**Background**

Machine movers and factory crews shift presses and machine tools of up to 20 t across workshop floors. They jack the machine up and lower it onto one front skate and two passive rear skates. A forklift then has to pull it, and often there is no room for one. We need an electric, remote-controlled machinery skate for the front position that drives and steers the whole load.

**Goals**

- Carry 10 t and move a 20 t machine, with rolling resistance at 3% of its weight.
- Travel at 8 m/min or more with that load.
- Turn on the spot under 10 t while the machine above stands still, on floors with friction up to 0.7. A half turn may take 25 s.
- 48 V supply and 1,500 W of drive power.
- Four hours of work per charge, rolling for a third of that time.
- The stop button or a lost radio signal must stop the drive and hold 20 t on a 2% slope.

**Constraints**

- Load face at most 200 mm above the floor and at least 240 mm across.
- At most 800 mm long and 750 mm wide.
- Mass 130 kg with battery.
- Indoor concrete with grit and oil, rising or dipping by up to 10 mm per metre. At least 5 mm of floor clearance under load.
- Points for lifting and lashing the skate itself, each good for 2 kN.
- The battery must come out from above with hand tools.
- 200 a year, at a works cost of no more than €8,000.

---

**What 20 t asks of the floor contact**

Ten tonnes is 98.1 kN. On four wheels that is 24.5 kN each; on two it would be 49 kN, twice the load on treads that are highly loaded already. So there are four wheels, 130 mm across and 100 wide, with 15 mm of hard rubber on steel cores.

Rolling 20 t takes 196 kN × 0.03 = 5.9 kN. The turn is harder. At a friction of 0.7 each wheel scrubs along its axle with 17 kN. The wheels stand 85 mm ahead of or behind the centre and 242 mm to the side. Each side therefore needs 2 × 17.2 kN × 85/242 × 0.065 m = 785 N m. With the treads' own twist I expect about 865 N m before rolling resistance, still to be tested.

**Steering by two sides, under a free turntable**

A steered axle would need an actuator and room to swing. Two independently driven sides need neither, and they turn the skate about its own centre. The load rests on a free turntable.

A small central thrust bearing is the cheap choice. If it were 100 mm across, a load on the outermost studs would overhang it by 83 mm and put 98 kN × 0.083 m = 8.1 kN m on the pivot. In a 30 mm pin that is about 3,000 MPa. I choose a needle thrust bearing of 220 x 270 x 10 mm. The outermost studs, centred 133 mm out, then stand over the bearing, and the inner walls are 9 mm outside it.

The pin takes only the pull. The drives' peak of 41 kN, about 7 mm above its shoulder, bends the 30 mm journal with 108 MPa.

The disc is sand-cast ductile iron. It has well over a hundred studs and two bar pockets, which would be slow to mill from plate. A rubber pad, 274 mm across and 20 thick, lies on the studs. A plug under its middle grips the disc's recess, and it pulls off by hand.

**Folding two drives between the walls**

Each side gets a 750 W motor of 4.77 N m, a 215:1 gearbox and a last mesh of 24 to 33 teeth, so 295.6:1 in all.

- **Torque:** 4.77 × 295.6 × 0.75 = 1,058 N m a side. A turn is expected to take 865, and rolling resistance at 3% adds 96. A 180:1 gearbox would give only 885 against these 961.
- **Gearbox:** it gives 769 N m and is rated for 770.
- **Top speed:** 6,100 rpm gives 8.4 m/min. The pull is then 8.0 kN, against 5.9.

An inline gearmotor would be 242 mm long even without its brake. Two end to end need 484 mm, which makes the skate about 870 wide. So the gearbox is offset by 120 mm. One motor lies ahead of the pivot and one behind it, and both fit in the 288 mm between the inner walls. Both outputs still sit midway between their wheels, so one pinion drives two wheels the same way and its tooth forces nearly balance.

Each mesh carries 529 N m / 49.5 mm = 10.7 kN. On 24 mm of module 3 that is about 440 MPa at the pinion's root, so the gears are 42CrMo4 with induction-hardened teeth.

**Wheels on fixed axles**

Each wheel runs on two sealed spherical roller bearings, 30 x 62 x 25 on the inside and 35 x 72 x 28 on the outside. Under the standing load they bend the axle with 9.5 kN × 57.5 mm / 2,650 mm³ = 206 MPa. In a turn the side force raises one bearing to about 30 kN and the axle to about 370 MPa, so the axles are tempered 42CrMo4. The same bearing also takes the 17 kN along the axle, which counts about 2.2 times: 30 + 2.2 × 17 = 67 kN. On the outside a 30 x 62 bearing would miss that by a tenth, with its static rating of 60; the larger one is rated at about 85. Each axle therefore steps from 35 mm at the outer wall to 30 at the inner one. It is held by a flag with one screw and draws out sideways.

**A body of plate**

At 200 a year and €8,000, a cast body would need large patterns and a lot of machining. Laser-cut S355 needs no tooling. The deck is 20 mm thick, the walls 12 and the end plates 10. A 20 mm tie between each side's wheels shares the outer wall's load with the end plates. The deck's bearing seat and pin bore are milled after welding.

Thick plate stays in the load path. Covers, guard and box are 1.5 to 2 mm sheet, laser-cut and folded where needed.

**Teeth in grease, grit outside**

The last gears run close to the floor. Wall, deck, end plates, tie and two thin shields form a closed case on each side. A rubber seal on each gear's hub fills the slot through which the wheel is lifted in. A milled aluminium pan on a foam gasket closes the case from below.

**A battery box that carries no machine**

The drives need 5.9 kN × 0.140 m/s / 0.75 = 1.1 kW while rolling. A third of four hours makes 1.5 kWh. A 48 V, 60 Ah pack holds 2.9 kWh. In lead-acid that would weigh about 80 kg; the lithium pack weighs 14.5.

The motors fill the body, so the pack rides in a stainless box in front, on two casters. If the box were fixed rigidly, a rise in the floor would put machine weight on the casters. It hangs on two 10 mm pins instead and pitches 15° each way, about 62 mm at the casters.

**Stopping, and cables across the hinge**

A spring brake of 4 N m sits on each motor shaft. The receiver's stop relay feeds contactor, driver enable and brake release, so a lost signal opens the first two and closes the brakes.

Six finely stranded cables cross near the pitch axis. The box's grommet grips them. They then pass loosely through a lined window in the front plate and hang in loops in the motor bay.

The main bought parts are the gearmotors, bearings, casters, latches, hinges, pack, driver, switchgear and radio.

**Order of assembly and service**

1. Weld the body, with mandrels through the axle seats, then mill the deck and coat.
2. Fit pin, thrust bearing and disc.
3. Lift each wheel in from below with its gear and seal, and push in the axle.
4. Lift in the gearmotors, grease the teeth and close the pans.
5. Fill the box, pin it on, plug in the cables, then fit guard and covers and press the pad into the disc.

For service, the battery lifts out after two latches, two strap screws and its cables. The disc lifts off after the pad and one retaining ring.

**Check against the brief**

- **10 t carried:** met by calculation only for a centred load on a flat floor. Each 10 mm that the load stands ahead or behind adds 2.9 kN to each of two wheels, and beyond 85 mm the skate tips. Neither frame nor turntable tilts, so a rise or dip along the way can bring this about. A 20 mm rubber pad therefore lies on the disc. It must give at least 1.4 mm under 10 t, half of the 2.7 mm that 10 mm per metre opens across the studs. It then touches all over and keeps the load within a quarter of its radius, 34 mm, which puts up to 24.5 + 3.4 × 2.9 = 34 kN on a wheel; that, the pad's give and its wear on the studs are to be tested. Without it, the load could move on a cross slope of 10 mm per metre to the disc's edge, 137 mm out, and put 98.1 × (242 + 137) / 484 / 2 = 38 kN on each wheel of one side. The tread's squeeze, about 1.4 mm or a tenth of its depth, is high and is to be tested too.
- **20 t at 8 m/min:** met on paper, 8.4 m/min on the level. A rise of 10 mm per metre takes 7.9 kN of the 8.0 that the motors give at that speed. Both are to be tested on a low battery.
- **Turn at friction 0.7:** met on paper on a flat floor. The outer wheel bearings take 67 kN of about 85. The inner ones would take 66 of 60, but the gear's force in a turn, 961 / 2 / 49.5 = 9.7 kN, takes 9.7 × 103 / 65.5 = 15 kN off them and leaves 51. On a rise or dip it is missed if the pad gives only 1.4 mm: the load then stands up to 34 mm off, and the bearings take 94 and 71 kN. If the pad gives 4 mm, the load stays within 34 × 1.4 / 4 = 12 mm, and they take 77 and 58. The pad's rubber must therefore be specified soft enough for 4 mm, and that is to be tested. The pad's plug, 4 mm above the pin without load, then touches it and rubs in a turn, so its wear is to be tested too. The motors give 1,058 N m a side, a tenth more than the estimated 961. The 961 is to be tested, and the test must cover the 440 MPa at the pinion's root. A half turn takes 22 s. At 0.8 it still needs more than the rated torque, which the motors give for only 10 s.
- **48 V, 1,500 W:** met, with two motors of 750 W on a 48 V pack.
- **Four hours:** met on paper for the battery, with 1.4 kWh left for losses. For the motors' heat it isn't shown.
- **Stop and hold:** met on paper; the stop chain is to be tested. The brakes hold 2 × 4 × 295.6 / 0.065 = 36 kN, against 3.9.
- **Load face:** met, 195 mm high with the pad, against 200, and 274 across, against 240.
- **Size:** met, about 697 mm long over the latches and 670 wide. That leaves the sensing edges 51 mm at each end and 40 at each side.
- **Mass:** missed. The groups add up to about 150 kg, of which body and rings are 56. I see no cheap way to save 20 kg, and the sensing edges add some: would the buyer take a heavier skate?
- **Floor clearance:** met on paper, 9 mm under the gear pans and about 7.6 with the treads squeezed. Where the floor turns from 10 mm per metre down to 10 up, the keels' ends, 61 mm beyond the axles, lose another 1.2. That leaves 6.4, against 5.
- **Grit and oil:** to be tested.
- **Lifting and lashing:** met at 2 kN, with at most 182 MPa in a ring. The rings are not for pulling the machine.
- **Battery from above:** met, as long as no machine overhangs the lid, which opens toward the turntable.
- **Cost:** not costed; parts, welding and assembly must be added up against the €8,000 before release. Plate without tooling, a single casting pattern and bought drives serve it.

Some weak spots remain, and none is settled. The tie's welds see an estimated 190 MPa in a loaded turn and may last about 100,000 turns, which needs a test. The brakes have no hand release, so a skate without power holds the machine in place until it is jacked up: would the buyer take that, or must the brakes get release levers? The motor bay has no fan, so the driver cuts the current when a winding is hot; whether the vents cool the motors enough for four hours of work has to be worked out. Nothing senses obstacles, which can cost a foot and is not acceptable: pressure-sensitive edges all round must trip the stop chain, deep enough for the stopping distance and made to come off where they cover the tow rings.

Still open:

- The sensing edges hold up its release, and the model that follows doesn't have them. Their depth and their way past latches, lid, casters and tow rings have to be worked out.
- The motors' cooling and the cost have to be worked out.
- The mass and the brakes' release levers wait for the buyer's answers.

design.py (build123d, millimetres) builds the pieces and their assembly, and ends with product, the parts list, where each made piece names the folder of its shop programs. Its other words: bodies: what moves as one, the first standing still; joins: how the copies of a body hold; joints: a tree, each at 0 in the pose drawn; stops: copies that meet at the end of a range; couples: gears, screws, belts and cables; followers: pushed along until they touch; rolls: how it runs on the floor; cables: drawn only; order: each copy with the way it comes from, and how far; show: about six seconds of the product at work; along: threaded on before the wire is fixed; carries: the load of its use; yearly: how many are made in a year; spec: the ratings, loads, sizes and flows of such a product; drives: what moves each axis; tools: tool points with their payload. Part 1 of 3:

FILE: design.py
"""Radio-controlled battery machinery skate: carries 10 t, tows 20 t. x across, the battery box toward -y, origin on the floor under the turntable."""
from functools import cache
from math import acos, atan2, cos, degrees, hypot, pi, prod, radians, sin, sqrt, tan

from build123d import *


# ---- Load body
BODY_X, BODY_Y, WALL_TOP = 311, 196, 133
DECK_X, DECK_TOP, DECK_CORNER, DECK_EDGE = 185, 145, 4, 2
DECK_T = 20
DECK_Z = DECK_TOP - DECK_T
PLATE_T, PLATE_BOTTOM = 10, 36
BELLY_X = (204, 240)  # the end plates are deeper between the wheels
VENT_SIZE, VENT_X, VENT_Z = (50, 8), (-70, 0, 70), (66, 84, 102)  # the motors' warm air leaves here
BAY_Y = BODY_Y - PLATE_T
WALL_T, OUTER_X, OUTER_BOTTOM = 12, 294, 29
SIDE_X = OUTER_X + WALL_T
INNER_X, INNER_BOTTOM = 144, 17
TIE_T, TIE_ARM, TIE_ROOT, TIE_WINDOW, TIE_WINDOW_AT = 20, 11, 6, (66, 60), (241, 76)
WELD_PLAY = 0.2  # in the walls' seats, which are bored before welding
CLAMP_HOLES = [(x, y) for x in (-45, 45) for y in (-80, 80)]  # hold the deck for milling, and are then plugged
PLUG_D, PLUG_PITCH, PLUG_L, PLUG_SINK = 8, 1, 8, 1  # DIN 906 M8 x 1
PLUG_TAP_DEPTH = PLUG_SINK + PLUG_L + 2 * PLUG_PITCH
COVER_T, COVER_X = 2, (186, 304)
COVER_SCREW_X, COVER_SCREW_Y = (200, 290), BODY_Y - PLATE_T / 2
EDGE_TAP_DEPTH, EDGE_DRILL_DEPTH = 11, 14
GUARD_T, GUARD_PLAY, GUARD_SCREW_X = 2, 0.5, 110
CLEAR = {3: 3.4, 4: 4.5, 5: 5.5, 6: 6.6, 8: 9, 10: 11}
PITCH = {3: 0.5, 4: 0.7, 5: 0.8, 6: 1, 8: 1.25, 10: 1.5}
CLINCH_HOLE, STANDOFF_D, RIVET_HOLE = {4: 5.4, 5: 6.4}, 4.2, 3.1
LEAD_IN = 0.5

# ---- Tow rings
RING_BAR, RING_L, RING_H, RING_R, RING_SEAM = 16, 146, 79, 35, 0.2
LUG_T, LUG_R, LUG_SLOT, LUG_PITCH, LUG_X = 12, 20, 17, 70, 315
RING_X, RING_Z = SIDE_X + LUG_SLOT / 2, 112

# ---- Wheels and gearing
WHEEL_D, WHEEL_W, WHEEL_X, PINION_RISE = 130, 100, 192, 6
AXLE_Z = WHEEL_D / 2
CORE_D, CORE_WAIST, CORE_LAND, CORE_CHAMBER, TREAD_EDGE = 100, 55, 5, 84, 3
KEYING_W, KEYING_DEPTH, KEYING_AT = 5, 2, (10, 25)  # grooves that lock the tread, from each end of the core
AXLE_D, AXLE_PLAY, AXLE_STUB, AXLE_TIP, AXLE_NOSE = 30, 0.04, 20, INNER_X - 4, (2, 4)
BEARING_D, BEARING_W, BEARING_SINK, BEARING_PRESS, SPIGOT_PLAY = 62, 25, (3, 5), 0.03, 0.1  # BS2-2206 in an N7 seat
OUTER_BEARING_D, OUTER_BEARING_W, OUTER_AXLE_D = 72, 28, 35  # BS2-2207, which also takes the outward scrub in a turn
SEAT_D, OUTER_SEAT_D = BEARING_D - BEARING_PRESS, OUTER_BEARING_D - BEARING_PRESS
SPACER_D, SPACER_BORE, END_PLAY = 38, 30.4, 1
OUTER_SPACER_D, OUTER_SPACER_BORE, STEP_BORE, STEP_END = 42, 35.4, 5, 9  # the middle spacer's outer end is wider, and takes in the axle's step
PILOT_PLAY, SPACER_NOSE, SPACER_COLLAR = 1, 1, 4  # each spacer lies within half of this play of the wheel's axis until the axle is in
BEARING_X = (WHEEL_X + BEARING_SINK[0], WHEEL_X + WHEEL_W - BEARING_SINK[1] - OUTER_BEARING_W)
AXLE_STEP = (BEARING_X[1] - 3, BEARING_X[1] - 1)  # a cone, which leads the thick end in
SPACERS = {"inner": (INNER_X + WALL_T + END_PLAY, BEARING_X[0]), "middle": (BEARING_X[0] + BEARING_W, BEARING_X[1]), "outer": (BEARING_X[1] + OUTER_BEARING_W, OUTER_X)}
COLLAR_D = {"middle": CORE_WAIST - PILOT_PLAY, "outer": OUTER_BEARING_D - PILOT_PLAY}
SPACER_COLLARS = {"inner": (), "middle": (SPACER_NOSE, BEARING_X[1] - BEARING_X[0] - BEARING_W - SPACER_NOSE - SPACER_COLLAR), "outer": (SPACER_NOSE,)}
FLAG_T, FLAG_R, FLAG_TIP_R, FLAG_ARM = 8, 23, 10, 37
MODULE, GEAR_TEETH, PINION_TEETH, FACE_W, BACKLASH, PRESSURE_ANGLE = 3, 33, 24, 24, 0.15, 20
GEAR_HUB_D, GEAR_HUB, HUB_LEAD, GEAR_SPIGOT, GEAR_BORE = 85, 10, (1, 2), 2.5, SPACER_D + PILOT_PLAY  # the hub runs in the seal and keeps the teeth off its flange
GEAR_PCD, GEAR_PLACES, GEAR_SINK_D, GEAR_SINK, DOWEL_D, DOWEL_L, DOWEL_PLACES = 74, 11, 10.5, 6.5, 6, 20, (0, 5)  # a screw or dowel under every third tooth
CORE_TAP_DEPTH, CORE_DRILL_DEPTH, DOWEL_DEPTH, DOWEL_PRESS = 15, 19, 12, 0.03
GEAR_X = WHEEL_X - GEAR_HUB - FACE_W
PINION_Z = AXLE_Z + PINION_RISE
AXLE_Y = sqrt((MODULE * (GEAR_TEETH + PINION_TEETH) / 2) ** 2 - PINION_RISE**2)
SPLINES, SPLINE_BORE, SPLINE_D, SPLINE_W, SPLINE_L, SPLINE_LEAD = 8, 32, 38, 6, 27, 1  # ISO 14, 8 x 32 x 38
PINION_HUB_D, PINION_HUB, PINION_RECESS_D, END_WASHER_D, END_WASHER_T, SHAFT_TAP_DEPTH = 56, 10, 46, 44, 4, 20
PINION_X = GEAR_X - PINION_HUB

# ---- Gear case, a third full of grease: inner wall, deck, end plates and two shields, closed by two hub seals and a gasketed pan
SHIELD_T, SHIELD_TOP, SHIELD_SLOT, NIPPLE_AT = 3, 129, 98, (22, 112)
SHIELD_X = DECK_X + SHIELD_T
HUB_SEAL_FLANGES, HUB_SEAL_LAP, HUB_SEAL_PRESS, LIP_PRESS = (1, 1.5), 2.5, 0.3, 0.5
HUB_SEAL_T = SHIELD_T + sum(HUB_SEAL_FLANGES)
PAN_X, PAN_T, PAN_SCREW, PAN_CORNER, EAR_W = (142, 190), 4, 4, 3, 16
PAN_WALL_X, PAN_WALL_Y, EAR_X, EAR_Y = 148.5, (-160, -65, 65, 160), 197, (-COVER_SCREW_Y, 0, COVER_SCREW_Y)  # its screws, all outside the gasket
KEEL_X, KEEL_Y, KEEL_H, KEEL_EDGE, SUMP_L, SUMP_FLOOR, SUMP_CORNER = (153, 186), 146, 4, 2, 50, 2.5, 5.5  # a sump under each gear
RELIEF_DEPTH, RELIEF_L, RELIEF_CORNER = 2, 60, 1  # in the pan's edge beside each tread, which bulges and shears toward it in a loaded turn
GASKET_W, GASKET_T, GASKET_SEAT, GASKET_CORNER = 4, 3, 2, (3.5, 1)  # squeezed by a third once the pan meets the walls
PAN_Z = INNER_BOTTOM - PAN_T
KEEL_Z = PAN_Z - KEEL_H
SUMP_X = (INNER_X + WALL_T, DECK_X + (SHIELD_T - GASKET_W) / 2)
SUMP_W, SUMP_MIDDLE = SUMP_X[1] - SUMP_X[0], sum(SUMP_X) / 2
GASKET_SIZE = (SUMP_W + 2 * GASKET_W, 2 * (BAY_Y + GASKET_W))

# ---- Gearmotor, 104 frame: three spur stages, then a planetary stage with four planets. Motor and brake face each other across the first stage.
FRAME, GEARBOX_L, SPUR_L = 104, 114, 54
PILOT_D, PILOT_L, GEARBOX_BOLTS, BOLT_L, BOLT_SINK_D = 82, 3, 80, 110, 17.5  # the pinion passes through the pilot's seat
BOLT_SINK = GEARBOX_L + WALL_T - 1 - BOLT_L
MOTOR_D, MOTOR_L, MAGNET_D, MAGNET_L, ROTOR_SHAFT = 98, 108, 60, 68, 12
BRAKE_D, BRAKE_L, ENCODER_D, ENCODER_L = 92, 36, 64, 20
STAGES = ((28, 4), (40, 3), (52, 43 / 12))  # centre distance and ratio, from the motor on
ANNULUS_D, PLANET_RATIO, PLANETS = 90, 5, 4
MOTOR_OFFSET, GEARBOX_RATIO = sum(a for a, _ in STAGES), PLANET_RATIO * prod(ratio for _, ratio in STAGES)
GEARBOX_X = INNER_X - GEARBOX_L
# The 750 W traction motor has buried magnets. It gives 4.77 N m up to 1500 rpm, and its 750 W from there to its top speed; the driver's current limit sets the peak.
MOTOR_NM, MOTOR_PEAK_NM, MOTOR_TOP_RPM, EFFICIENCY = 4.77, 6, 6100, 0.75

# ---- Turntable
DISC_D, DISC_Z, DISC_T, DISC_DRAFT, DISC_EDGE, DISC_TURN = 290, 148, 22, 2, 2, -10
STUD_H, STUD_BASE, STUD_DRAFT = 5, 12, 25
LOAD_PAD_D, LOAD_PAD_T, LOAD_PAD_Z = 274, 20, DISC_Z + DISC_T + STUD_H
LOAD_PAD_PLUG, LOAD_PAD_PRESS = 6, 0.4  # without load, the plug ends 4 mm above the pivot pin
STUD_RINGS = {30: 8, 43: 14, 61: 20, 79: 26, 97: 32, 115: 38, 133: 44}  # radius: studs
POCKET_L, POCKET_W, POCKET_Y, POCKET_DEPTH, POCKET_RIM, SLOT_L, SLOT_W = 162, 27, 96, 12, 3, 40, 13
SLOT_FLOOR, GREASE_HOLES = 6, [(0, POCKET_Y), (0, -POCKET_Y)]  # the floor keeps dirt and water out of the bearing, and its nipple lets grease in
BOSS_D, RECESS_D, RECESS_FLOOR = 54, 45, 10
THRUST_BORE, THRUST_D, ROLLER_D, ROLLER_L, RACE_T, SEAT_DEPTH, SEAT_PLAY = 220, 270, 5, 20, 2.5, 1, 0.6  # under the outermost studs and beside the inner walls
SEAL_D, SEAL_BORE, SEAL_T = 286, 274, 4
SEAT_Z = DECK_TOP - SEAT_DEPTH
ROLLER_Z = SEAT_Z + RACE_T
GROOVE_DEPTH = ROLLER_Z + ROLLER_D + RACE_T - DISC_Z
PIN_D, PIN_PLAY, PIN_FOOT_D, PIN_PRESS, PIN_COLLAR_D, PIN_COLLAR, PIN_L = 30, 0.14, 50, 0.06, 60, 3, 39
BUSH_D, BUSH_PRESS, BUSH_FLANGE_D, BUSH_SINK, CENTRE_GAP = 36, 0.06, 52, 1, 0.3  # a small foot on the disc's middle closes this gap, and the deck then shares it
SHIM_D, SHIM_T, DISC_LIFT = 42, 2, 0.6  # the DIN 988 shim is picked to leave this lift
CLIP_GROOVE_D, CLIP_GROOVE_W, CLIP_T = 28.6, 1.6, 1.5  # DIN 471 ring for a 30 shaft
PIN_Z, BUSH_Z, SHIM_Z = DECK_Z + 1, DECK_TOP + CENTRE_GAP, DISC_Z + RECESS_FLOOR
BUSH_L, BUSH_FLANGE, PIN_FOOT = SHIM_Z - BUSH_Z - LEAD_IN, DISC_Z + BUSH_SINK - BUSH_Z, DECK_TOP - PIN_COLLAR - PIN_Z
CLIP_Z = SHIM_Z + SHIM_T + DISC_LIFT

# ---- Battery box
SHEET, BEND_R = 2, 2
BOX_X, BOX_REAR, RISER_Y, BOX_FRONT = 311, -227, -409, -480
FLOOR_Z, CHIN, SHELF_Z, BOX_TOP = 18, 21, 52, 137.5
FLOOR_TOP = FLOOR_Z + SHEET
REAR_X, LEDGE_Z, END_X, SHELF_X, FRONT_X, FRONT_TOP = 303, 39, 293, 240, 309, 95
FRONT_BOTTOM = FLOOR_Z + CHIN + SHEET * sin(radians(45))
PANEL_Y, PANEL_X, PANEL_BOTTOM, PANEL_TOP, PANEL_Z, CHIN_NOTCH = -468, 122, 30.5, 107, 65, 15
RECESS_X = PANEL_X + PANEL_Y - BOX_FRONT
LID_T, LID_REAR, LID_FRONT, LID_NOSE, LID_REAR_LIP, LID_FRONT_LIP, NOTCH_RISE = 1.5, -221, -484, 44, 13, 20, 12
LID_TOP = BOX_TOP + LID_T
KNEE_Z = LID_TOP - LID_NOSE
HINGE_X, HINGE_Y, HINGE_Z, HINGE_W, HINGE_HOLES, HINGE_RIVET_Z, HINGE_SCREW_Z, LID_OPEN = (80, 260), -224, 121, 50, 32, 131, 108, 111
LATCH_X, LATCH_RIVET_Z, KEEPER_RIVET_Z, KEEPER_HOLES = 210, (47, 68), 88, 12
LEVER_PIVOT, HASP_PIVOT, HASP_BAR = (-8, 57), (-6, 43), (-10, 83)
CASTER_X, CASTER_Y, CASTER_HOLES, CASTER_D, CASTER_W, CASTER_TRAIL, CASTER_SEAM = 284, -452, (36, 28), 38, 18, 16, (1.2, 0.5)
LAMP_X, LAMP_THREAD, BUTTON_X, BUTTON_THREAD, METER_X, METER_CUT = 92, 10, 52, 22, -20, (58, 29)
FAN_Y, FAN_Z, FAN_HOLES, GRILLE_RADII, GRILLE_SLOT = -443, 84, 40, (9, 15, 21), 3
PITCH_Y, PITCH_Z, COUPLING_X, COUPLING_PIN, COUPLING_HOLE, LUG_NOSE, TENON_H, TENON_PLAY = -211, 70, 230, 10, 10.3, 11, 16, 0.4
LUG_REACH = -BODY_Y - PITCH_Y
CLEVIS_T, CLEVIS_GAP, CLEVIS_REACH, CLEVIS_H = 3, 12, 11, 34
DOUBLER_SIZE, DOUBLER_T, DOUBLER_Z = (80, 70), 3, 64
COUPLING_HEAD_D, COUPLING_HEAD, COUPLING_L, E_CLIP_D, E_CLIP_T = 15, 3, 23, 8, 1  # DIN 6799
GROMMET_X, GROMMET_HOLE, GROMMET_LIP = -122, 36, 2
WINDOW_W, WINDOW_H = 38, 52  # in the front plate: the cables swing freely in it over the box's whole pitch
LANES = {"phases": (10, 0, 7), "encoder": (6, -11.5, 4.5), "brake": (4, 12, 4)}  # a cable's diameter and its place in the grommets; the right motor's lie below
RUN_Z = {"phases": 112, "encoder": 102, "brake": 121}  # the left motor's cables run under the deck at these heights
CABLE_CLAMP_SIZE, CABLE_CLAMP_Y, CABLE_CLAMP_X = (44, 12, 31), -30, 16

# ---- Electrics
PACK_X, PACK_Y, PACK_Z, PAD_T, PACK_PLAY = (-96, 292), (-405, -235), (22, 128), 2, 1
PAD_SIZE, BUFFER_SIZE, BUFFER_T, BUFFER_AT, RUBBER_CORNER = (384, 166), (270, 60), 6, (45, 65), 5
PACK_STUD_Y, PACK_STUD_Z, PACK_BOSS, PACK_STUD_L = (-290, -384), 114, 3, 11
BAIL_X, BAIL_W, BAIL_H, BAIL_WIRE = (44, 152), 110, 45, 6
BAIL_Z = PACK_Z[1] + BAIL_WIRE / 2
FUSE_SIZE, FUSE_L, FUSE_REACH, TONGUE_T, CABLE_LUG_T, BARREL_Y, BARREL_L = 22, 20, 34, 3, 2, 16, 22
STRAP_X, STRAP_W, STRAP_SCREW_Y, STRAP_TIP, STOP_L, STOP_LEG, FRONT_STOP_X = (-40, 215), 25, -420, 2, 120, 25, 35
DRIVER_AT, DRIVER_SIZE, DRIVER_HOLES = (-167, -364), (104, 56, 84), (84, 36)
DRIVER_SOCKET_Z, DRIVER_SOCKET_L, DRIVER_STUD_Y, DRIVER_MINUS_X, DRIVER_PLUS_Z, DRIVER_CONTROL = (30, 70), 11, -20, 27, 62, (-27, -8)
PLUGS = {"phases": (37, 18, 22, 36), "encoder": (-9, 12, 15, 30)}  # x on the driver, thread, diameter and length
CONTACTOR_AT, CONTACTOR_HOLES, CONTACTOR_H, CONTACTOR_STUD_Y, CONTACTOR_STUD_H = (-258, -373), 30, 56, 11, 12
RECEIVER_AT, RECEIVER_HOLES = (148, -433), 70
BREAKER_AT, BREAKER_HOLES, BREAKER_CUT = (-275, 85), 52, (14, 32)
SOCKET_AT, SOCKET_THREAD, ANTENNA_AT, ANTENNA_THREAD = (-330, 112), 20, (-380, 118), 12
BOARD_AT, BOARD_SIZE, BOARD_HOLES, BOARD_T, STANDOFF_L = (-176, -426), (120, 58), (110, 48), 1.6, 10
BOARD_Z, BOARD_CORNER, BOARD_HOLE_D = FLOOR_Z + STANDOFF_L, 2, 3.2
BOARD_MOUNTS = [(k * BOARD_HOLES[0] / 2, s * BOARD_HOLES[1] / 2) for k in (-1, 0, 1) for s in (1, -1)]
HEADERS = {"J4": (-46, 22), "J1": (-37, 22), "J3": (-18, 22), "J5": (16, 22), "J6": (38, 22),
           "J2": (-39, -23), "J11": (-22, -23), "J10": (-11, -23), "J7": (12, -21), "J8": (22, -23), "J9": (33, -23)}

# ---- Remote
REMOTE_AT, REMOTE_TURN = (9, -328), -2.5
REMOTE_FOOT, REMOTE_CASE, REMOTE_SEAM, REMOTE_PANEL, REMOTE_RIM = (126, 19), (184, 108), 48, 70, 74
HANDLE_SIZE, HANDLE_Z, REMOTE_WAIST, STICK_X, CLIP_X = (238, 120), (107, 128), 87, 64, 53

SIDES = (1, -1)
LOW = (Align.CENTER, Align.CENTER, Align.MIN)
CUT = Mode.SUBTRACT


# ================================================================ Features that many pieces share
def block(x, y, z, mode=Mode.ADD):
    """A box between two values on each axis."""
    with Locations((sum(x) / 2, sum(y) / 2, sum(z) / 2)):
        Box(abs(x[1] - x[0]), abs(y[1] - y[0]), abs(z[1] - z[0]), mode=mode)


def rod(d, start, way, length, mode=Mode.ADD):
    """A cylinder from a point along a direction."""
    with Locations(Plane(origin=start, z_dir=way)):
        Cylinder(d / 2, length, align=LOW, mode=mode)


def slab(w, h, r, z0, z1, at=(0, 0), mode=Mode.ADD, taper=0):
    """A rounded rectangle, extruded from z0 to z1."""
    with BuildSketch(Plane.XY.offset(z0)) as outline:
        with Locations(at):
            RectangleRounded(w, h, r)
    extrude(outline.sketch, z1 - z0, taper=taper, mode=mode)


def turned(profile, mode=Mode.ADD):
    """A body of revolution about z from (radius, z) points."""
    with BuildSketch(Plane.XZ) as section:
        Polygon(*profile, align=None)
    revolve(section.sketch, Axis.Z, mode=mode)


def sleeve(outside, bore, z0, z1, edge=0.0, inner_edge=0.0):
    """The section of a ring, with its outer and inner edges chamfered."""
    a, b = bore / 2, outside / 2
    points = [(a + inner_edge, z0), (b - edge, z0), (b, z0 + edge), (b, z1 - edge), (b - edge, z1), (a + inner_edge, z1), (a, z1 - inner_edge), (a, z0 + inner_edge)]
    return list(dict.fromkeys(points))


def bore(d, at, top, depth):
    """A bored seat with a lead-in at its mouth."""
    with Locations((*at, top)):
        CounterSinkHole(d / 2, d / 2 + LEAD_IN, depth, counter_sink_angle=90)


def corners(points, radius):
    """Start, middle and end of the arc that rounds each corner of a line, each with its heading."""
    points, arcs = [Vector(p) for p in points], []
    for a, b, c in zip(points, points[1:], points[2:]):
        u, v = (b - a).normalized(), (c - b).normalized()
        half = radians(u.get_angle(v)) / 2
        middle = b + (v - u).normalized() * radius * (1 / cos(half) - 1)
        arcs.append([(b - u * radius * tan(half), u), (middle, (u + v).normalized()), (b + v * radius * tan(half), v)])
    return arcs


def bent_section(points, thickness, radius):
    """The section of a bent sheet from its middle line, with an inside radius at each bend."""
    first, second, last, before = (Vector(points[k]) for k in (0, 1, -1, -2))
    arcs = corners(points, radius + thickness / 2)
    with BuildSketch() as section:
        with BuildLine():
            ends = []
            for side in SIDES:
                beside = lambda p, way: p + Vector(-way.Y, way.X) * side * thickness / 2
                start = here = beside(first, (second - first).normalized())
                for arc in arcs:
                    Line(here, beside(*arc[0]))
                    here = ThreePointArc(*(beside(*spot) for spot in arc)) @ 1
                ends.append((start, Line(here, beside(last, (last - before).normalized())) @ 1))
            for a, b in zip(*ends):
                Line(a, b)
        make_face()
    return section.sketch


def gear_outline(teeth):
    """Involute teeth, one of them on +x, with the root that a hob leaves."""
    pitch, angle = MODULE * teeth / 2, radians(PRESSURE_ANGLE)
    base, tip, root = pitch * cos(angle), pitch + MODULE, pitch - 1.25 * MODULE
    involute = lambda a: tan(a) - a
    half = lambda r: (pi * MODULE / 2 - BACKLASH) / (2 * pitch) + involute(angle) - involute(acos(base / r))
    at = lambda r, a: (r * cos(a), r * sin(a))
    foot = max(base, root + 0.4 * MODULE)
    radii = [foot + (tip - foot) * (k / 5) ** 1.5 for k in range(6)]
    heel = half(foot) + 0.2 * MODULE / root
    with BuildLine() as tooth:
        for side in SIDES:
            flank = Spline([at(r, side * half(r)) for r in radii])
            TangentArc(flank @ 0, at(root, side * heel), tangent=-(flank % 0))
        ThreePointArc(at(tip, -half(tip)), at(tip, 0), at(tip, half(tip)))
        ThreePointArc(at(root, heel), at(root, pi / teeth), at(root, 2 * pi / teeth - heel))
    with BuildSketch() as outline:
        make_face([edge.rotate(Axis.Z, 360 * k / teeth) for k in range(teeth) for edge in tooth.edges()])
    return outline.sketch


def grid(centre, size):
    return [(centre[0] + i * size[0] / 2, centre[1] + j * size[1] / 2) for i in SIDES for j in SIDES]


def polar(d, angle):
    return (d / 2 * cos(radians(angle)), d / 2 * sin(radians(angle)))


def spline_section(bore_d, tip_d, width):
    with BuildSketch() as section:
        with PolarLocations(0, SPLINES // 2, angular_range=180):
            Rectangle(tip_d + 1, width)
        Circle(tip_d / 2, mode=Mode.INTERSECT)
        Circle(bore_d / 2)
    return section.sketch


def arch(w, foot):
    """A half round of width w on the origin, whose sides run straight down by foot."""
    with BuildSketch() as outline:
        Circle(w / 2)
        Rectangle(w, foot, align=(Align.CENTER, Align.MAX))
        with Locations((0, -foot)):
            Rectangle(w, w, align=(Align.CENTER, Align.MAX), mode=CUT)
    return outline.sketch


def edge_tap(d, at, way):
    """A blind tapped hole."""
    rod(d, at, way, EDGE_TAP_DEPTH, CUT)
    rod(d - PITCH[d], at, way, EDGE_DRILL_DEPTH, CUT)


GEAR_HOLES = [polar(GEAR_PCD, 360 * k / GEAR_PLACES) for k in range(GEAR_PLACES) if k not in DOWEL_PLACES]
DOWEL_HOLES = [polar(GEAR_PCD, 360 * k / GEAR_PLACES) for k in DOWEL_PLACES]
GEARBOX_HOLES = grid((0, 0), (GEARBOX_BOLTS, GEARBOX_BOLTS))
WALL_SEATS = [(s * AXLE_Y, AXLE_Z) for s in SIDES]
FLAG_SCREWS = [(s * (AXLE_Y - FLAG_ARM), AXLE_Z) for s in SIDES]
WALL_BOLTS = [(x, PINION_Z + y) for x, y in GEARBOX_HOLES]
PLATE_SCREW_X = [s * x for s in SIDES for x in COVER_SCREW_X]
DRIVER_SCREWS = grid(DRIVER_AT, DRIVER_HOLES)
CONTACTOR_SCREWS = [(CONTACTOR_AT[0], CONTACTOR_AT[1] + s * CONTACTOR_HOLES / 2) for s in SIDES]
RECEIVER_SCREWS = [(RECEIVER_AT[0] + s * RECEIVER_HOLES / 2, RECEIVER_AT[1]) for s in SIDES]
FLOOR_SCREWS = DRIVER_SCREWS + CONTACTOR_SCREWS + RECEIVER_SCREWS
BOARD_SCREWS = [(BOARD_AT[0] + x, BOARD_AT[1] + y) for x, y in BOARD_MOUNTS]
HINGE_SCREW_X = [s * x + k * HINGE_HOLES / 2 for x in HINGE_X for s in SIDES for k in SIDES]
KEEPER_RIVET_X = [s * LATCH_X + k * KEEPER_HOLES / 2 for s in SIDES for k in SIDES]
FAN_SCREWS = grid((FAN_Y, FAN_Z), (FAN_HOLES, FAN_HOLES))
BREAKER_SCREWS = [(BREAKER_AT[0], BREAKER_AT[1] + s * BREAKER_HOLES / 2) for s in SIDES]
GUARD_SCREWS = grid((0, 0), (2 * GUARD_SCREW_X, 2 * COVER_SCREW_Y))
PAN_SCREWS = [*[(PAN_WALL_X, y) for y in PAN_WALL_Y], *[(EAR_X, y) for y in EAR_Y]]
CABLE_CLAMP_SCREWS = [(s * CABLE_CLAMP_X, CABLE_CLAMP_Y) for s in SIDES]
# Blind tapped holes in each piece's own frame: thread, mouth and way
PLATE_TAPS = [*[(5, (x, WALL_TOP, PLATE_T / 2), (0, -1, 0)) for x in PLATE_SCREW_X],
              *[(d, (s * x, INNER_BOTTOM, PLATE_T / 2), (0, 1, 0)) for d, x in ((5, GUARD_SCREW_X), (PAN_SCREW, EAR_X)) for s in SIDES]]
WALL_TAPS = [(PAN_SCREW, (y, INNER_BOTTOM, PAN_WALL_X - INNER_X), (0, 1, 0)) for y in PAN_WALL_Y]
TIE_TAPS = [(PAN_SCREW, (EAR_X, INNER_BOTTOM, TIE_T / 2), (0, 1, 0))]
DECK_TAPS = [(4, (*at, 0), (0, 0, 1)) for at in CABLE_CLAMP_SCREWS]


# ================================================================ Load body
@cache
def make_deck():
    """Its front and rear edges are rebated over the end plates."""
    with BuildPart() as deck:
        slab(2 * DECK_X, 2 * BODY_Y, DECK_CORNER, 0, DECK_T)
        fillet(deck.edges().group_by(Axis.Z)[-1], DECK_EDGE)
        for s in SIDES:
            block((-DECK_X, DECK_X), (s * BAY_Y, s * BODY_Y), (0, WALL_TOP - DECK_Z), CUT)
        turned(sleeve(THRUST_D + SEAT_PLAY, THRUST_BORE - SEAT_PLAY, DECK_T - SEAT_DEPTH, DECK_T), CUT)  # seat of the thrust bearing's lower washer
        with Locations((0, 0, DECK_T)):
            Hole((PIN_COLLAR_D + SEAT_PLAY) / 2, PIN_COLLAR)
        bore(PIN_FOOT_D, (0, 0), DECK_T - PIN_COLLAR, DECK_T)
        with Locations((0, 0, DECK_T)), Locations(CLAMP_HOLES):
            Hole(PLUG_D / 2, PLUG_TAP_DEPTH)
            Hole((PLUG_D - PLUG_PITCH) / 2)
        for tap in DECK_TAPS:
            edge_tap(*tap)
    return deck.part


def end_plate(front):
    half = [(BELLY_X[0], INNER_BOTTOM), (BELLY_X[1], PLATE_BOTTOM), (BODY_X, PLATE_BOTTOM), (BODY_X, WALL_TOP)]
    with BuildPart() as plate:
        with BuildSketch() as outline:
            Polygon(*half, *[(-x, y) for x, y in half[::-1]], align=None)
            fillet([corner for corner in outline.vertices() if abs(corner.X) > BELLY_X[1] + 1], 2)
            with Locations([(x, z) for x in VENT_X for z in VENT_Z]):
                SlotOverall(*VENT_SIZE, mode=CUT)
            if front:
                with Locations((GROMMET_X, PITCH_Z)):
                    SlotOverall(WINDOW_H, WINDOW_W, rotation=90, mode=CUT)
                with Locations([(s * COUPLING_X, PITCH_Z) for s in SIDES]):
                    Rectangle(PLATE_T + TENON_PLAY, TENON_H + TENON_PLAY, mode=CUT)
        extrude(amount=PLATE_T)
        for tap in PLATE_TAPS:
            edge_tap(*tap)
    return plate.part


@cache
def make_front_plate():
    return end_plate(front=True)


@cache
def make_rear_plate():
    return end_plate(front=False)


@cache
def make_outer_wall():
    with BuildPart() as wall:
        block((-BAY_Y, BAY_Y), (OUTER_BOTTOM, WALL_TOP), (0, WALL_T))
        for at in WALL_SEATS:
            bore(OUTER_AXLE_D + WELD_PLAY, at, WALL_T, WALL_T)
        with Locations(FLAG_SCREWS):
            Hole(8 / 2)
    return wall.part


@cache
def make_inner_wall():
    with BuildPart() as wall:
        block((-BAY_Y, BAY_Y), (INNER_BOTTOM, DECK_Z), (0, WALL_T))
        for at in WALL_SEATS:
            bore(AXLE_D + WELD_PLAY, at, WALL_T, WALL_T)
        bore(PILOT_D + WELD_PLAY, (0, PINION_Z), WALL_T, WALL_T)
        with Locations(WALL_BOLTS):
            Hole(10 / 2)
        for tap in WALL_TAPS:
            edge_tap(*tap)
    return wall.part


@cache
def make_wall_tie():
    """Stands between the wheels and takes their scrub in a turn from the outer wall to the deck's edge; its arm reaches over the pinion to the inner wall."""
    inner, under = INNER_X + WALL_T, DECK_Z - TIE_ARM
    with BuildPart() as tie:
        with BuildSketch() as outline:
            Polygon((DECK_X, INNER_BOTTOM), (BELLY_X[0], INNER_BOTTOM), (OUTER_X, OUTER_BOTTOM), (OUTER_X, SHIELD_TOP), (DECK_X, SHIELD_TOP),
                    (DECK_X, DECK_Z), (inner, DECK_Z), (inner, under), (DECK_X, under), align=None)
            fillet(outline.vertices().sort_by_distance((DECK_X, under))[0], TIE_ROOT)
            with Locations(TIE_WINDOW_AT):
                RectangleRounded(*TIE_WINDOW, 12, mode=CUT)
        extrude(amount=TIE_T)
        for tap in TIE_TAPS:
            edge_tap(*tap)
    return tie.part


@cache
def make_gear_shield():
    """Parts the gears from the treads. The gear's hub comes up through its slot with the seal on it, which fills the slot."""
    slot = arch(SHIELD_SLOT, AXLE_Z)
    with BuildPart() as shield:
        with BuildSketch():
            with Locations((TIE_T / 2, INNER_BOTTOM)):
                Rectangle(BAY_Y - TIE_T / 2, SHIELD_TOP - INNER_BOTTOM, align=(Align.MIN, Align.MIN))
            with Locations((AXLE_Y, AXLE_Z)):
                add(slot, mode=CUT)
            with Locations(NIPPLE_AT):
                Circle(6 / 2, mode=CUT)
        extrude(amount=SHIELD_T)
    return shield.part


def hub_seal_blank():
    """Two flanges straddle the shield, and the foot lies level with its lower edge."""
    foot = AXLE_Z - INNER_BOTTOM
    flange, waist = arch(SHIELD_SLOT + 2 * HUB_SEAL_LAP, foot), arch(SHIELD_SLOT + 2 * HUB_SEAL_PRESS, foot)
    with BuildPart() as blank:
        extrude(waist, HUB_SEAL_T)
        extrude(flange, HUB_SEAL_FLANGES[0])
        extrude(Plane.XY.offset(HUB_SEAL_T) * flange, -HUB_SEAL_FLANGES[1])
    return blank.part


# The seal's bore as (height over the hub, z): a hollow, the lip that keeps the grease in, and the lip that keeps grit out
LIPS = [(3, 0), (2.8, 2.5), (2, 2.5), (0.5, 0.8), (-LIP_PRESS, 0.8), (-LIP_PRESS, 1.3), (1.2, 4), (-LIP_PRESS, HUB_SEAL_T - 0.5), (-LIP_PRESS, HUB_SEAL_T)]


@cache
def make_hub_seal():
    """Slides into the shield's slot with its wheel, and stands on the pan's gasket."""
    blank = hub_seal_blank()
    with BuildPart() as seal:
        add(blank)
        turned([(0, 0), *[(GEAR_HUB_D / 2 + over, z) for over, z in LIPS], (0, HUB_SEAL_T)], CUT)
    return seal.part


def pan_outline():
    with BuildSketch() as outline:
        with Locations((PAN_X[0], 0)):
            Rectangle(PAN_X[1] - PAN_X[0], 2 * BODY_Y, align=(Align.MIN, Align.CENTER))
        with Locations([(PAN_X[1], k * (BODY_Y - EAR_W / 2)) for k in (-1, 0, 1)]):
            Rectangle(BELLY_X[0] - PAN_X[1], EAR_W, align=(Align.MIN, Align.CENTER))
        fillet(outline.vertices(), PAN_CORNER)
        with Locations([(PAN_X[1], s * AXLE_Y) for s in SIDES]):
            RectangleRounded(2 * RELIEF_DEPTH, RELIEF_L, RELIEF_CORNER, mode=CUT)
    return outline.sketch


@cache
def make_gear_pan():
    """Closes the gear case from below. It bears on the inner wall, and with three ears on the tie and the end plates; its keel runs under the gears, and stands back from the treads."""
    flange = Plane.XY.offset(PAN_Z) * pan_outline()
    with BuildPart() as pan:
        extrude(flange, PAN_T)
        block(KEEL_X, (-KEEL_Y, KEEL_Y), (KEEL_Z, PAN_Z))
        chamfer(pan.edges().group_by(Axis.Z)[0].filter_by(Axis.X), KEEL_EDGE)
        slab(*GASKET_SIZE, GASKET_CORNER[0], INNER_BOTTOM - GASKET_SEAT, INNER_BOTTOM, (SUMP_MIDDLE, 0), CUT)
        for s in SIDES:
            slab(SUMP_W, SUMP_L, SUMP_CORNER, KEEL_Z + SUMP_FLOOR, INNER_BOTTOM, (SUMP_MIDDLE, s * AXLE_Y), CUT)
        with Locations(PAN_SCREWS):
            Hole(CLEAR[PAN_SCREW] / 2, INNER_BOTTOM)
    return pan.part


@cache
def make_pan_gasket():
    """One closed frame under the inner wall, the end plates, the shields and the hub seals."""
    with BuildPart() as gasket:
        slab(*GASKET_SIZE, GASKET_CORNER[0], 0, GASKET_T)
        slab(SUMP_W, 2 * BAY_Y, GASKET_CORNER[1], 0, GASKET_T, mode=CUT)
    return gasket.part


@cache
def make_ring_lug():
    with BuildPart() as lug:
        with BuildSketch():
            for x, r, mode in ((LUG_X, LUG_R, Mode.ADD), (RING_X, LUG_SLOT / 2, CUT)):
                with Locations((x - RING_X, 0)):
                    Circle(r, mode=mode)
                    Rectangle(LUG_R, 2 * r, align=(Align.MAX, Align.CENTER), mode=mode)
            with Locations((SIDE_X - RING_X, 0)):
                Rectangle(LUG_R, 2 * LUG_R, align=(Align.MAX, Align.CENTER), mode=CUT)
        extrude(amount=LUG_T)
    return lug.part


@cache
def make_tow_ring():
    """Bent from bar and flash butt welded through its whole section between the lugs, where a pull bends it least; that side lies on the x axis."""
    x = RING_L / 2
    with BuildPart() as ring:
        with BuildLine() as path:
            FilletPolyline((RING_SEAM / 2, 0), (x, 0), (x, -RING_H), (-x, -RING_H), (-x, 0), (-RING_SEAM / 2, 0), radius=RING_R)
        with BuildSketch(Plane((RING_SEAM / 2, 0, 0), z_dir=(1, 0, 0))):
            Circle(RING_BAR / 2)
        sweep(path=path.wire())
    return ring.part


@cache
def make_coupling_lug():
    """Its tenon passes through the front plate and is welded from behind."""
    with BuildPart() as lug:
        with BuildSketch():
            Circle(LUG_NOSE)
            Rectangle(LUG_REACH, 2 * LUG_NOSE, align=(Align.MIN, Align.CENTER))
            Rectangle(LUG_REACH + PLATE_T, TENON_H, align=(Align.MIN, Align.CENTER))
            Circle(COUPLING_HOLE / 2, mode=CUT)
        extrude(amount=PLATE_T)
    return lug.part


@cache
def make_side_cover():
    with BuildPart() as cover:
        slab(COVER_X[1] - COVER_X[0], 2 * BODY_Y, 2, 0, COVER_T, (sum(COVER_X) / 2, 0))
        with Locations([(x, s * COVER_SCREW_Y) for x in COVER_SCREW_X for s in SIDES]):
            Hole(CLEAR[5] / 2)
    return cover.part


@cache
def make_belly_guard():
    with BuildPart() as guard:
        with BuildSketch():
            RectangleRounded(2 * (PAN_X[0] - GUARD_PLAY), 2 * BODY_Y, 4)
            with Locations(GUARD_SCREWS):
                Circle(CLEAR[5] / 2, mode=CUT)
            with Locations([(0, s * MOTOR_OFFSET) for s in SIDES]), GridLocations(1, 16, 1, 4):
                SlotOverall(120, 6, mode=CUT)  # cooling air for the motors
        extrude(amount=GUARD_T)
    return guard.part


# ================================================================ Wheels and gearing
CORE_SHOULDERS = (BEARING_SINK[0] + BEARING_W, WHEEL_W - BEARING_SINK[1] - OUTER_BEARING_W)
KEYING = [sleeve(CORE_D, CORE_D - 2 * KEYING_DEPTH, z, z + KEYING_W) for at in KEYING_AT for z in (at, WHEEL_W - at - KEYING_W)]


@cache
def make_wheel_core():
    seat, outer_seat, waist, (inner, outer) = SEAT_D / 2, OUTER_SEAT_D / 2, CORE_WAIST / 2, CORE_SHOULDERS
    with BuildPart() as core:
        turned([(seat + LEAD_IN, 0), (CORE_D / 2, 0), (CORE_D / 2, WHEEL_W), (outer_seat + LEAD_IN, WHEEL_W), (outer_seat, WHEEL_W - LEAD_IN),
                (outer_seat, outer), (waist, outer), (waist, inner), (seat, inner), (seat, LEAD_IN)])
        turned(sleeve(CORE_CHAMBER, 0, inner + CORE_LAND, outer - CORE_LAND), CUT)
        for groove in KEYING:
            turned(groove, CUT)
        with Locations(GEAR_HOLES):
            Hole(6 / 2, CORE_TAP_DEPTH)
            Hole((6 - PITCH[6]) / 2, CORE_DRILL_DEPTH)
        with Locations(DOWEL_HOLES):
            Hole((DOWEL_D - DOWEL_PRESS) / 2, DOWEL_DEPTH)
    return core.part


@cache
def make_tread():
    """One layer, cured on the phosphated and primed core and locked in its grooves and knurl, then finished true to the bearing seats."""
    with BuildPart() as tread:
        turned(sleeve(WHEEL_D, CORE_D, 0, WHEEL_W, TREAD_EDGE))
        for rib in KEYING:
            turned(rib)
    return tread.part


@cache
def make_wheel_gear():
    hub = FACE_W + GEAR_HUB
    spigot, end = (SEAT_D - SPIGOT_PLAY) / 2, hub + GEAR_SPIGOT
    with BuildPart() as gear:
        extrude(gear_outline(GEAR_TEETH), FACE_W)
        turned([(0, FACE_W), (GEAR_HUB_D / 2, FACE_W), (GEAR_HUB_D / 2, hub - HUB_LEAD[1]), (GEAR_HUB_D / 2 - HUB_LEAD[0], hub),
                (spigot, hub), (spigot, end - LEAD_IN), (spigot - LEAD_IN, end), (0, end)])
        Hole(GEAR_BORE / 2)
        with Locations(Plane.XY.reverse()), Locations([(x, -y) for x, y in GEAR_HOLES]):
            CounterBoreHole(CLEAR[6] / 2, GEAR_SINK_D / 2, GEAR_SINK)
        with Locations(DOWEL_HOLES):
            Hole((DOWEL_D + 0.1) / 2)
    return gear.part


@cache
def make_pinion():
    """Meshes with both wheels of its side, so that their tooth forces balance on its shaft."""
    with BuildPart() as pinion:
        Cylinder(PINION_HUB_D / 2, PINION_HUB, align=LOW)
        extrude(Plane.XY.offset(PINION_HUB) * gear_outline(PINION_TEETH), FACE_W)
        turned(sleeve(PINION_RECESS_D, 0, SPLINE_L, PINION_HUB + FACE_W), CUT)
        turned([(0, 0), (SPLINE_BORE / 2 + SPLINE_LEAD, 0), (SPLINE_BORE / 2, SPLINE_LEAD), (0, SPLINE_LEAD)], CUT)
        extrude(spline_section(SPLINE_BORE, SPLINE_D, SPLINE_W), SPLINE_L, mode=CUT)
    return pinion.part


@cache
def make_end_washer():
    with BuildPart() as washer:
        turned(sleeve(END_WASHER_D, CLEAR[8], 0, END_WASHER_T))
    return washer.part


@cache
def make_axle():
    r, thick, length = (AXLE_D - AXLE_PLAY) / 2, (OUTER_AXLE_D - AXLE_PLAY) / 2, SIDE_X - AXLE_TIP
    with BuildPart() as axle:
        turned([(0, 0), (r - AXLE_NOSE[0], 0), (r, AXLE_NOSE[1]), (r, AXLE_STEP[0] - AXLE_TIP), (thick, AXLE_STEP[1] - AXLE_TIP), (thick, length),
                (AXLE_STUB / 2, length), (AXLE_STUB / 2, length + FLAG_T), (0, length + FLAG_T)])
    return axle.part


@cache
def make_axle_flag():
    """Welded to the axle's stub; its screw keeps the axle from turning and from coming out."""
    lean = acos((FLAG_R - FLAG_TIP_R) / FLAG_ARM)
    big, small = Vector(cos(lean), sin(lean)) * FLAG_R, Vector(FLAG_ARM, 0) + Vector(cos(lean), sin(lean)) * FLAG_TIP_R
    with BuildPart() as flag:
        with BuildSketch():
            with BuildLine():
                ThreePointArc(big, (-FLAG_R, 0), (big.X, -big.Y))
                ThreePointArc(small, (FLAG_ARM + FLAG_TIP_R, 0), (small.X, -small.Y))
                for s in SIDES:
                    Line((big.X, s * big.Y), (small.X, s * small.Y))
            make_face()
            Circle(AXLE_STUB / 2 + 0.1, mode=CUT)
            with Locations((FLAG_ARM, 0)):
                Circle(CLEAR[8] / 2, mode=CUT)
        extrude(amount=FLAG_T)
    return flag.part


@cache
def make_spacer(which):
    """The gear's bore carries the inner one; the others have collars that lie in the core."""
    start, end = SPACERS[which]
    length = end - start
    outside, inside = (OUTER_SPACER_D, OUTER_SPACER_BORE) if which == "outer" else (SPACER_D, SPACER_BORE)
    with BuildPart() as spacer:
        turned(sleeve(outside, inside, 0, length))
        for z in SPACER_COLLARS[which]:
            turned(sleeve(COLLAR_D[which], inside, z, z + SPACER_COLLAR))
        if which == "middle":
            turned(sleeve(OUTER_SPACER_D, SPACER_BORE, length - STEP_END, length))
            turned(sleeve(OUTER_SPACER_BORE, 0, length - STEP_BORE, length), CUT)
    return spacer.part


# ================================================================ Turntable
def stud_places():
    """Studs stand in rings, and leave room for the pockets' rims."""
    for radius, count in STUD_RINGS.items():
        for k in range(count):
            angle = 360 * (k + 0.5) / count
            x, y = polar(2 * radius, angle)
            if abs(x) > POCKET_L / 2 + POCKET_RIM + 2 or abs(abs(y) - POCKET_Y) > POCKET_W / 2 + POCKET_RIM:
                yield Location((x, y, DISC_T), (0, 0, angle))


def disc_body(machined):
    top = DISC_T + STUD_H
    with BuildPart() as stud:
        with BuildSketch():
            Rectangle(STUD_BASE, STUD_BASE)
        extrude(amount=STUD_H, taper=STUD_DRAFT)
    with BuildPart() as hollows:
        for s in SIDES:
            slab(POCKET_L - 1, POCKET_W - 1, 2, top - POCKET_DEPTH, top, (0, s * POCKET_Y), taper=-3)  # takes a stop bar
            slab(SLOT_L, SLOT_W, 2, SLOT_FLOOR, top - POCKET_DEPTH, (0, s * POCKET_Y), taper=-2)  # takes its tongue
    with BuildPart() as disc:
        Cone(DISC_D / 2, DISC_D / 2 - DISC_T * tan(radians(DISC_DRAFT)), DISC_T, align=LOW)
        fillet(disc.edges().sort_by(Axis.Z)[-1], DISC_EDGE)
        with Locations((0, 0, DISC_T)):
            Cone(BOSS_D / 2, BOSS_D / 2 - 1, STUD_H, align=LOW)
        for s in SIDES:
            slab(POCKET_L + 2 * POCKET_RIM + 2, POCKET_W + 2 * POCKET_RIM + 2, 4, DISC_T, top, (0, s * POCKET_Y), taper=10)
        if machined:
            turned(sleeve(THRUST_D + SEAT_PLAY, THRUST_BORE - SEAT_PLAY, 0, GROOVE_DEPTH), CUT)  # seats the upper washer and guides the cage
            with Locations((0, 0, top)):
                Hole(RECESS_D / 2, top - RECESS_FLOOR)
            turned(sleeve(BUSH_FLANGE_D + SEAT_PLAY, 0, 0, BUSH_SINK), CUT)
            with Locations(Plane.XY.reverse()):
                bore(BUSH_D, (0, 0), -BUSH_SINK, RECESS_FLOOR)
            with Locations(GREASE_HOLES):
                Hole(6 / 2, SLOT_FLOOR)
        with Locations(list(stud_places())):
            add(stud.part)
        add(hollows.part, mode=CUT)
    return disc.part


@cache
def make_turntable_disc():
    return disc_body(machined=True)


PIN_GROOVE = CLIP_Z + CLIP_T - PIN_Z


@cache
def make_pivot_pin():
    """Stands in the deck and takes the drives' pull. With its ring off, the disc lifts away for greasing."""
    run, foot, collar, shoulder = (PIN_D - PIN_PLAY) / 2, (PIN_FOOT_D + PIN_PRESS) / 2, PIN_COLLAR_D / 2, PIN_FOOT + PIN_COLLAR
    with BuildPart() as pin:
        turned([(0, 0), (foot - 1, 0), (foot, 1), (foot, PIN_FOOT), (collar, PIN_FOOT), (collar, shoulder), (run, shoulder),
                (run, PIN_L - LEAD_IN), (run - LEAD_IN, PIN_L), (0, PIN_L)])
        turned(sleeve(PIN_COLLAR_D, CLIP_GROOVE_D, PIN_GROOVE - CLIP_GROOVE_W, PIN_GROOVE), CUT)
    return pin.part


@cache
def make_pivot_bush():
    r, flange = (BUSH_D + BUSH_PRESS) / 2, BUSH_FLANGE_D / 2
    with BuildPart() as bush:
        turned([(PIN_D / 2 + 1, 0), (flange, 0), (flange, BUSH_FLANGE), (r, BUSH_FLANGE), (r, BUSH_L - LEAD_IN), (r - LEAD_IN, BUSH_L), (PIN_D / 2, BUSH_L), (PIN_D / 2, 1)])
    return bush.part


@cache
def make_turntable_seal():
    """Greased felt round the thrust bearing, squeezed between deck and disc."""
    with BuildPart() as seal:
        turned(sleeve(SEAL_D, SEAL_BORE, 0, SEAL_T))
    return seal.part


@cache
def make_load_pad():
    """Lies on the studs, and keeps the load near the middle where the floor rises or dips. Its plug grips the disc's recess."""
    plug = (RECESS_D + LOAD_PAD_PRESS) / 2
    with BuildPart() as pad:
        turned([(0, -LOAD_PAD_PLUG), (plug - LEAD_IN, -LOAD_PAD_PLUG), (plug, LEAD_IN - LOAD_PAD_PLUG), (plug, 0),
                (LOAD_PAD_D / 2, 0), (LOAD_PAD_D / 2, LOAD_PAD_T), (0, LOAD_PAD_T)])
    return pad.part


# ================================================================ Battery box
def through(plane, thickness, holes):
    """Round holes, each ((u, v), d), through a wall that lies on a plane."""
    with BuildSketch(plane) as cutters:
        for at, d in holes:
            with Locations(at):
                Circle(d / 2)
    extrude(cutters.sketch, thickness, both=True, mode=CUT)

@cache
def make_tray():
    """Rear wall, floor and a chin under the panel; an ear stands behind each caster."""
    h, relief_y = SHEET / 2, RISER_Y + 2 * SHEET + BEND_R + 1
    chin = Plane((0, BOX_FRONT, FLOOR_Z + CHIN), x_dir=(1, 0, 0), z_dir=(0, 1, 1))
    line = [(BOX_REAR - h, BOX_TOP), (BOX_REAR - h, FLOOR_Z + h), (BOX_FRONT + CHIN + h * tan(radians(45 / 2)), FLOOR_Z + h), tuple(chin.origin + chin.z_dir * h)[1:]]
    ear = [(relief_y, FLOOR_Z + h), (RISER_Y + h, FLOOR_Z + h), (RISER_Y + h, SHELF_Z)]
    with BuildPart() as tray:
        extrude(Plane.YZ * bent_section(line, SHEET, BEND_R), BOX_X, both=True)
        for s in SIDES:
            block((s * SHELF_X, s * BOX_X), (BOX_FRONT, relief_y), (FLOOR_Z, BOX_TOP), CUT)  # room for the caster
            extrude(Plane.YZ.offset(s * BOX_X) * bent_section(ear, SHEET, BEND_R), BOX_X - SHELF_X - SHEET, dir=(-s, 0, 0))
            block((s * SHELF_X, s * (SHELF_X + SHEET + BEND_R)), (RISER_Y, RISER_Y + SHEET), (SHELF_Z - BEND_R, SHELF_Z), CUT)  # clears the shelf's bend
            block((s * REAR_X, s * BOX_X), (BOX_REAR - SHEET, BOX_REAR), (LEDGE_Z, BOX_TOP), CUT)
        with BuildSketch(chin):
            Polygon((-RECESS_X, 0), (RECESS_X, 0), (PANEL_X, CHIN_NOTCH), (-PANEL_X, CHIN_NOTCH), align=None)
        extrude(amount=2 * SHEET, both=True, mode=CUT)
        for x in STRAP_X:
            block((x - STRAP_W / 2 - 0.5, x + STRAP_W / 2 + 0.5), (BOX_REAR - SHEET, BOX_REAR), (PACK_Z[1] - 1, PACK_Z[1] + SHEET), CUT)
        through(Plane.XZ.offset(-BOX_REAR), SHEET, [((GROMMET_X, PITCH_Z), GROMMET_HOLE), *[((x, HINGE_SCREW_Z), CLINCH_HOLE[4]) for x in HINGE_SCREW_X]])
        through(Plane.XY.offset(FLOOR_Z), SHEET, [*[(at, CLEAR[4]) for at in FLOOR_SCREWS], *[(at, STANDOFF_D) for at in BOARD_SCREWS],
                                                  *[((x, STRAP_SCREW_Y), CLINCH_HOLE[5]) for x in STRAP_X]])
    return tray.part


@cache
def make_front_wall():
    """The panel in its middle is set back between two splays."""
    h, run = SHEET / 2, PANEL_Y - BOX_FRONT
    shift = h * tan(radians(45 / 2))
    half = [(PANEL_X + shift, PANEL_Y + h), (RECESS_X + shift, BOX_FRONT + h), (FRONT_X, BOX_FRONT + h)]
    flat = run * sqrt(2) / 2 - (BEND_R + h) * tan(radians(45 / 2))
    with BuildPart() as wall:
        extrude(Plane.XY.offset(PANEL_BOTTOM) * bent_section([(-x, y) for x, y in half[::-1]] + half, SHEET, BEND_R), PANEL_TOP - PANEL_BOTTOM, dir=(0, 0, 1))
        for s in SIDES:
            splay = Plane((s * (PANEL_X + shift + run / 2), PANEL_Y + h - run / 2, 0), x_dir=(s, -1, 0), z_dir=(-s, -1, 0))
            for inner, outer in ((PANEL_TOP, FRONT_TOP), (PANEL_BOTTOM, FRONT_BOTTOM)):
                with BuildSketch(splay):
                    Polygon((-flat, s * inner), (flat, s * outer), (2 * run, s * outer), (2 * run, s * inner), align=None)
                extrude(amount=run, both=True, mode=CUT)
                block((s * (RECESS_X + run / 2), s * FRONT_X), (BOX_FRONT, PANEL_Y), (outer, inner), CUT)
            block((s * SHELF_X, s * FRONT_X), (BOX_FRONT, PANEL_Y), (FRONT_BOTTOM, SHELF_Z + SHEET), CUT)
        through(Plane.XZ.offset(-BOX_FRONT), SHEET, [((s * LATCH_X, z), RIVET_HOLE) for s in SIDES for z in LATCH_RIVET_Z])
        through(Plane.XZ.offset(-PANEL_Y), SHEET, [((BUTTON_X, PANEL_Z), BUTTON_THREAD + 0.3), *[((s * LAMP_X, PANEL_Z), LAMP_THREAD + 0.3) for s in SIDES]])
        with Locations((METER_X, PANEL_Y, PANEL_Z)):
            Box(METER_CUT[0], 2 * SHEET, METER_CUT[1], mode=CUT)
    return wall.part


def end_wall(holes, window=None):
    """Drawn flat: its x is the product's y, and its y the product's z."""
    rear, riser, front, floor, shelf = BOX_REAR - SHEET, RISER_Y + SHEET, BOX_FRONT + SHEET, FLOOR_Z + SHEET, SHELF_Z + SHEET
    fold = LID_FRONT + LID_NOSE + LID_T
    with BuildPart() as wall:
        with BuildSketch() as outline:
            Polygon((riser, floor), (rear, floor), (rear, BOX_TOP), (fold, BOX_TOP), (front, BOX_TOP - fold + front), (front, shelf), (riser, shelf), align=None)
            fillet(outline.vertices().group_by(Axis.Y)[0], BEND_R)
            with Locations((FAN_Y, FAN_Z)):
                for r in GRILLE_RADII:
                    gap = degrees(GRILLE_SLOT / r)
                    for quarter in range(0, 360, 90):
                        SlotArc(Edge.make_circle(r, start_angle=quarter + gap, end_angle=quarter + 90 - gap), GRILLE_SLOT, mode=CUT)
            if window:
                with Locations(window[0]):
                    RectangleRounded(*window[1], 1, mode=CUT)
        extrude(amount=SHEET)
        through(Plane.XY, SHEET, holes)
    return wall.part


@cache
def make_right_end_wall():
    return end_wall([(at, CLEAR[3]) for at in FAN_SCREWS])


@cache
def make_left_end_wall():
    return end_wall([(SOCKET_AT, SOCKET_THREAD + 0.3), (ANTENNA_AT, ANTENNA_THREAD + 0.3), *[(at, CLEAR[3]) for at in BREAKER_SCREWS]], (BREAKER_AT, BREAKER_CUT))


@cache
def make_right_caster_shelf():
    h = SHEET / 2
    with BuildPart() as shelf:
        section = bent_section([(SHELF_X + h, FLOOR_Z), (SHELF_X + h, SHELF_Z + h), (BOX_X, SHELF_Z + h)], SHEET, BEND_R)
        extrude(Plane.XZ.offset(-BOX_FRONT) * section, RISER_Y + SHEET - BOX_FRONT, dir=(0, 1, 0))
        with BuildSketch(Plane.YZ.offset(SHELF_X)):
            Polygon((BOX_FRONT, FLOOR_Z), (BOX_FRONT + CHIN, FLOOR_Z), (BOX_FRONT, FLOOR_Z + CHIN), align=None)
        extrude(amount=SHEET, mode=CUT)
        through(Plane.XY.offset(SHELF_Z), SHEET, [(at, CLEAR[4]) for at in grid((CASTER_X, CASTER_Y), CASTER_HOLES)])
    return shelf.part


@cache
def make_left_caster_shelf():
    with BuildPart() as shelf:
        add(make_right_caster_shelf())
        mirror(about=Plane.YZ, mode=Mode.REPLACE)
    return shelf.part


@cache
def make_battery_stop():
    h = SHEET / 2
    with BuildPart() as stop:
        extrude(Plane.XZ * bent_section([(-h, STOP_LEG), (-h, h), (-STOP_LEG / 1.5, h)], SHEET, BEND_R), STOP_L / 2, both=True)
    return stop.part


@cache
def make_battery_strap():
    """Its tongue lies in a slot of the tray's rear wall, and one screw draws its foot down."""
    h, front = SHEET / 2, PACK_Y[0] - BEND_R - SHEET / 2
    line = [(BOX_REAR + STRAP_TIP, PACK_Z[1] + h), (front, PACK_Z[1] + h), (front, FLOOR_TOP + h), (STRAP_SCREW_Y - 8, FLOOR_TOP + h)]
    with BuildPart() as strap:
        extrude(Plane.YZ * bent_section(line, SHEET, BEND_R), STRAP_W / 2, both=True)
        through(Plane.XY.offset(FLOOR_TOP), SHEET, [((0, STRAP_SCREW_Y), CLEAR[5])])
    return strap.part


@cache
def make_battery_pad():
    with BuildPart() as pad:
        slab(*PAD_SIZE, RUBBER_CORNER, 0, PAD_T)
    return pad.part


@cache
def make_battery_buffer():
    """Keeps the pack off the hinge's screws."""
    with BuildPart() as buffer:
        slab(*BUFFER_SIZE, RUBBER_CORNER, 0, BUFFER_T)
    return buffer.part


CLEVIS_BACK = PITCH_Y - BOX_REAR
CLEVIS_W = CLEVIS_GAP + 2 * CLEVIS_T
E_CLIP_AT = CLEVIS_W + 0.5


@cache
def make_clevis():
    """The ends of its cheeks meet the front plate and limit the box's pitch."""
    x, y = (CLEVIS_GAP + CLEVIS_T) / 2, CLEVIS_T / 2 - CLEVIS_BACK
    with BuildPart() as clevis:
        extrude(bent_section([(-x, CLEVIS_REACH), (-x, y), (x, y), (x, CLEVIS_REACH)], CLEVIS_T, CLEVIS_T), CLEVIS_H / 2, both=True)
        through(Plane.YZ, CLEVIS_W, [((0, 0), COUPLING_HOLE)])
    return clevis.part
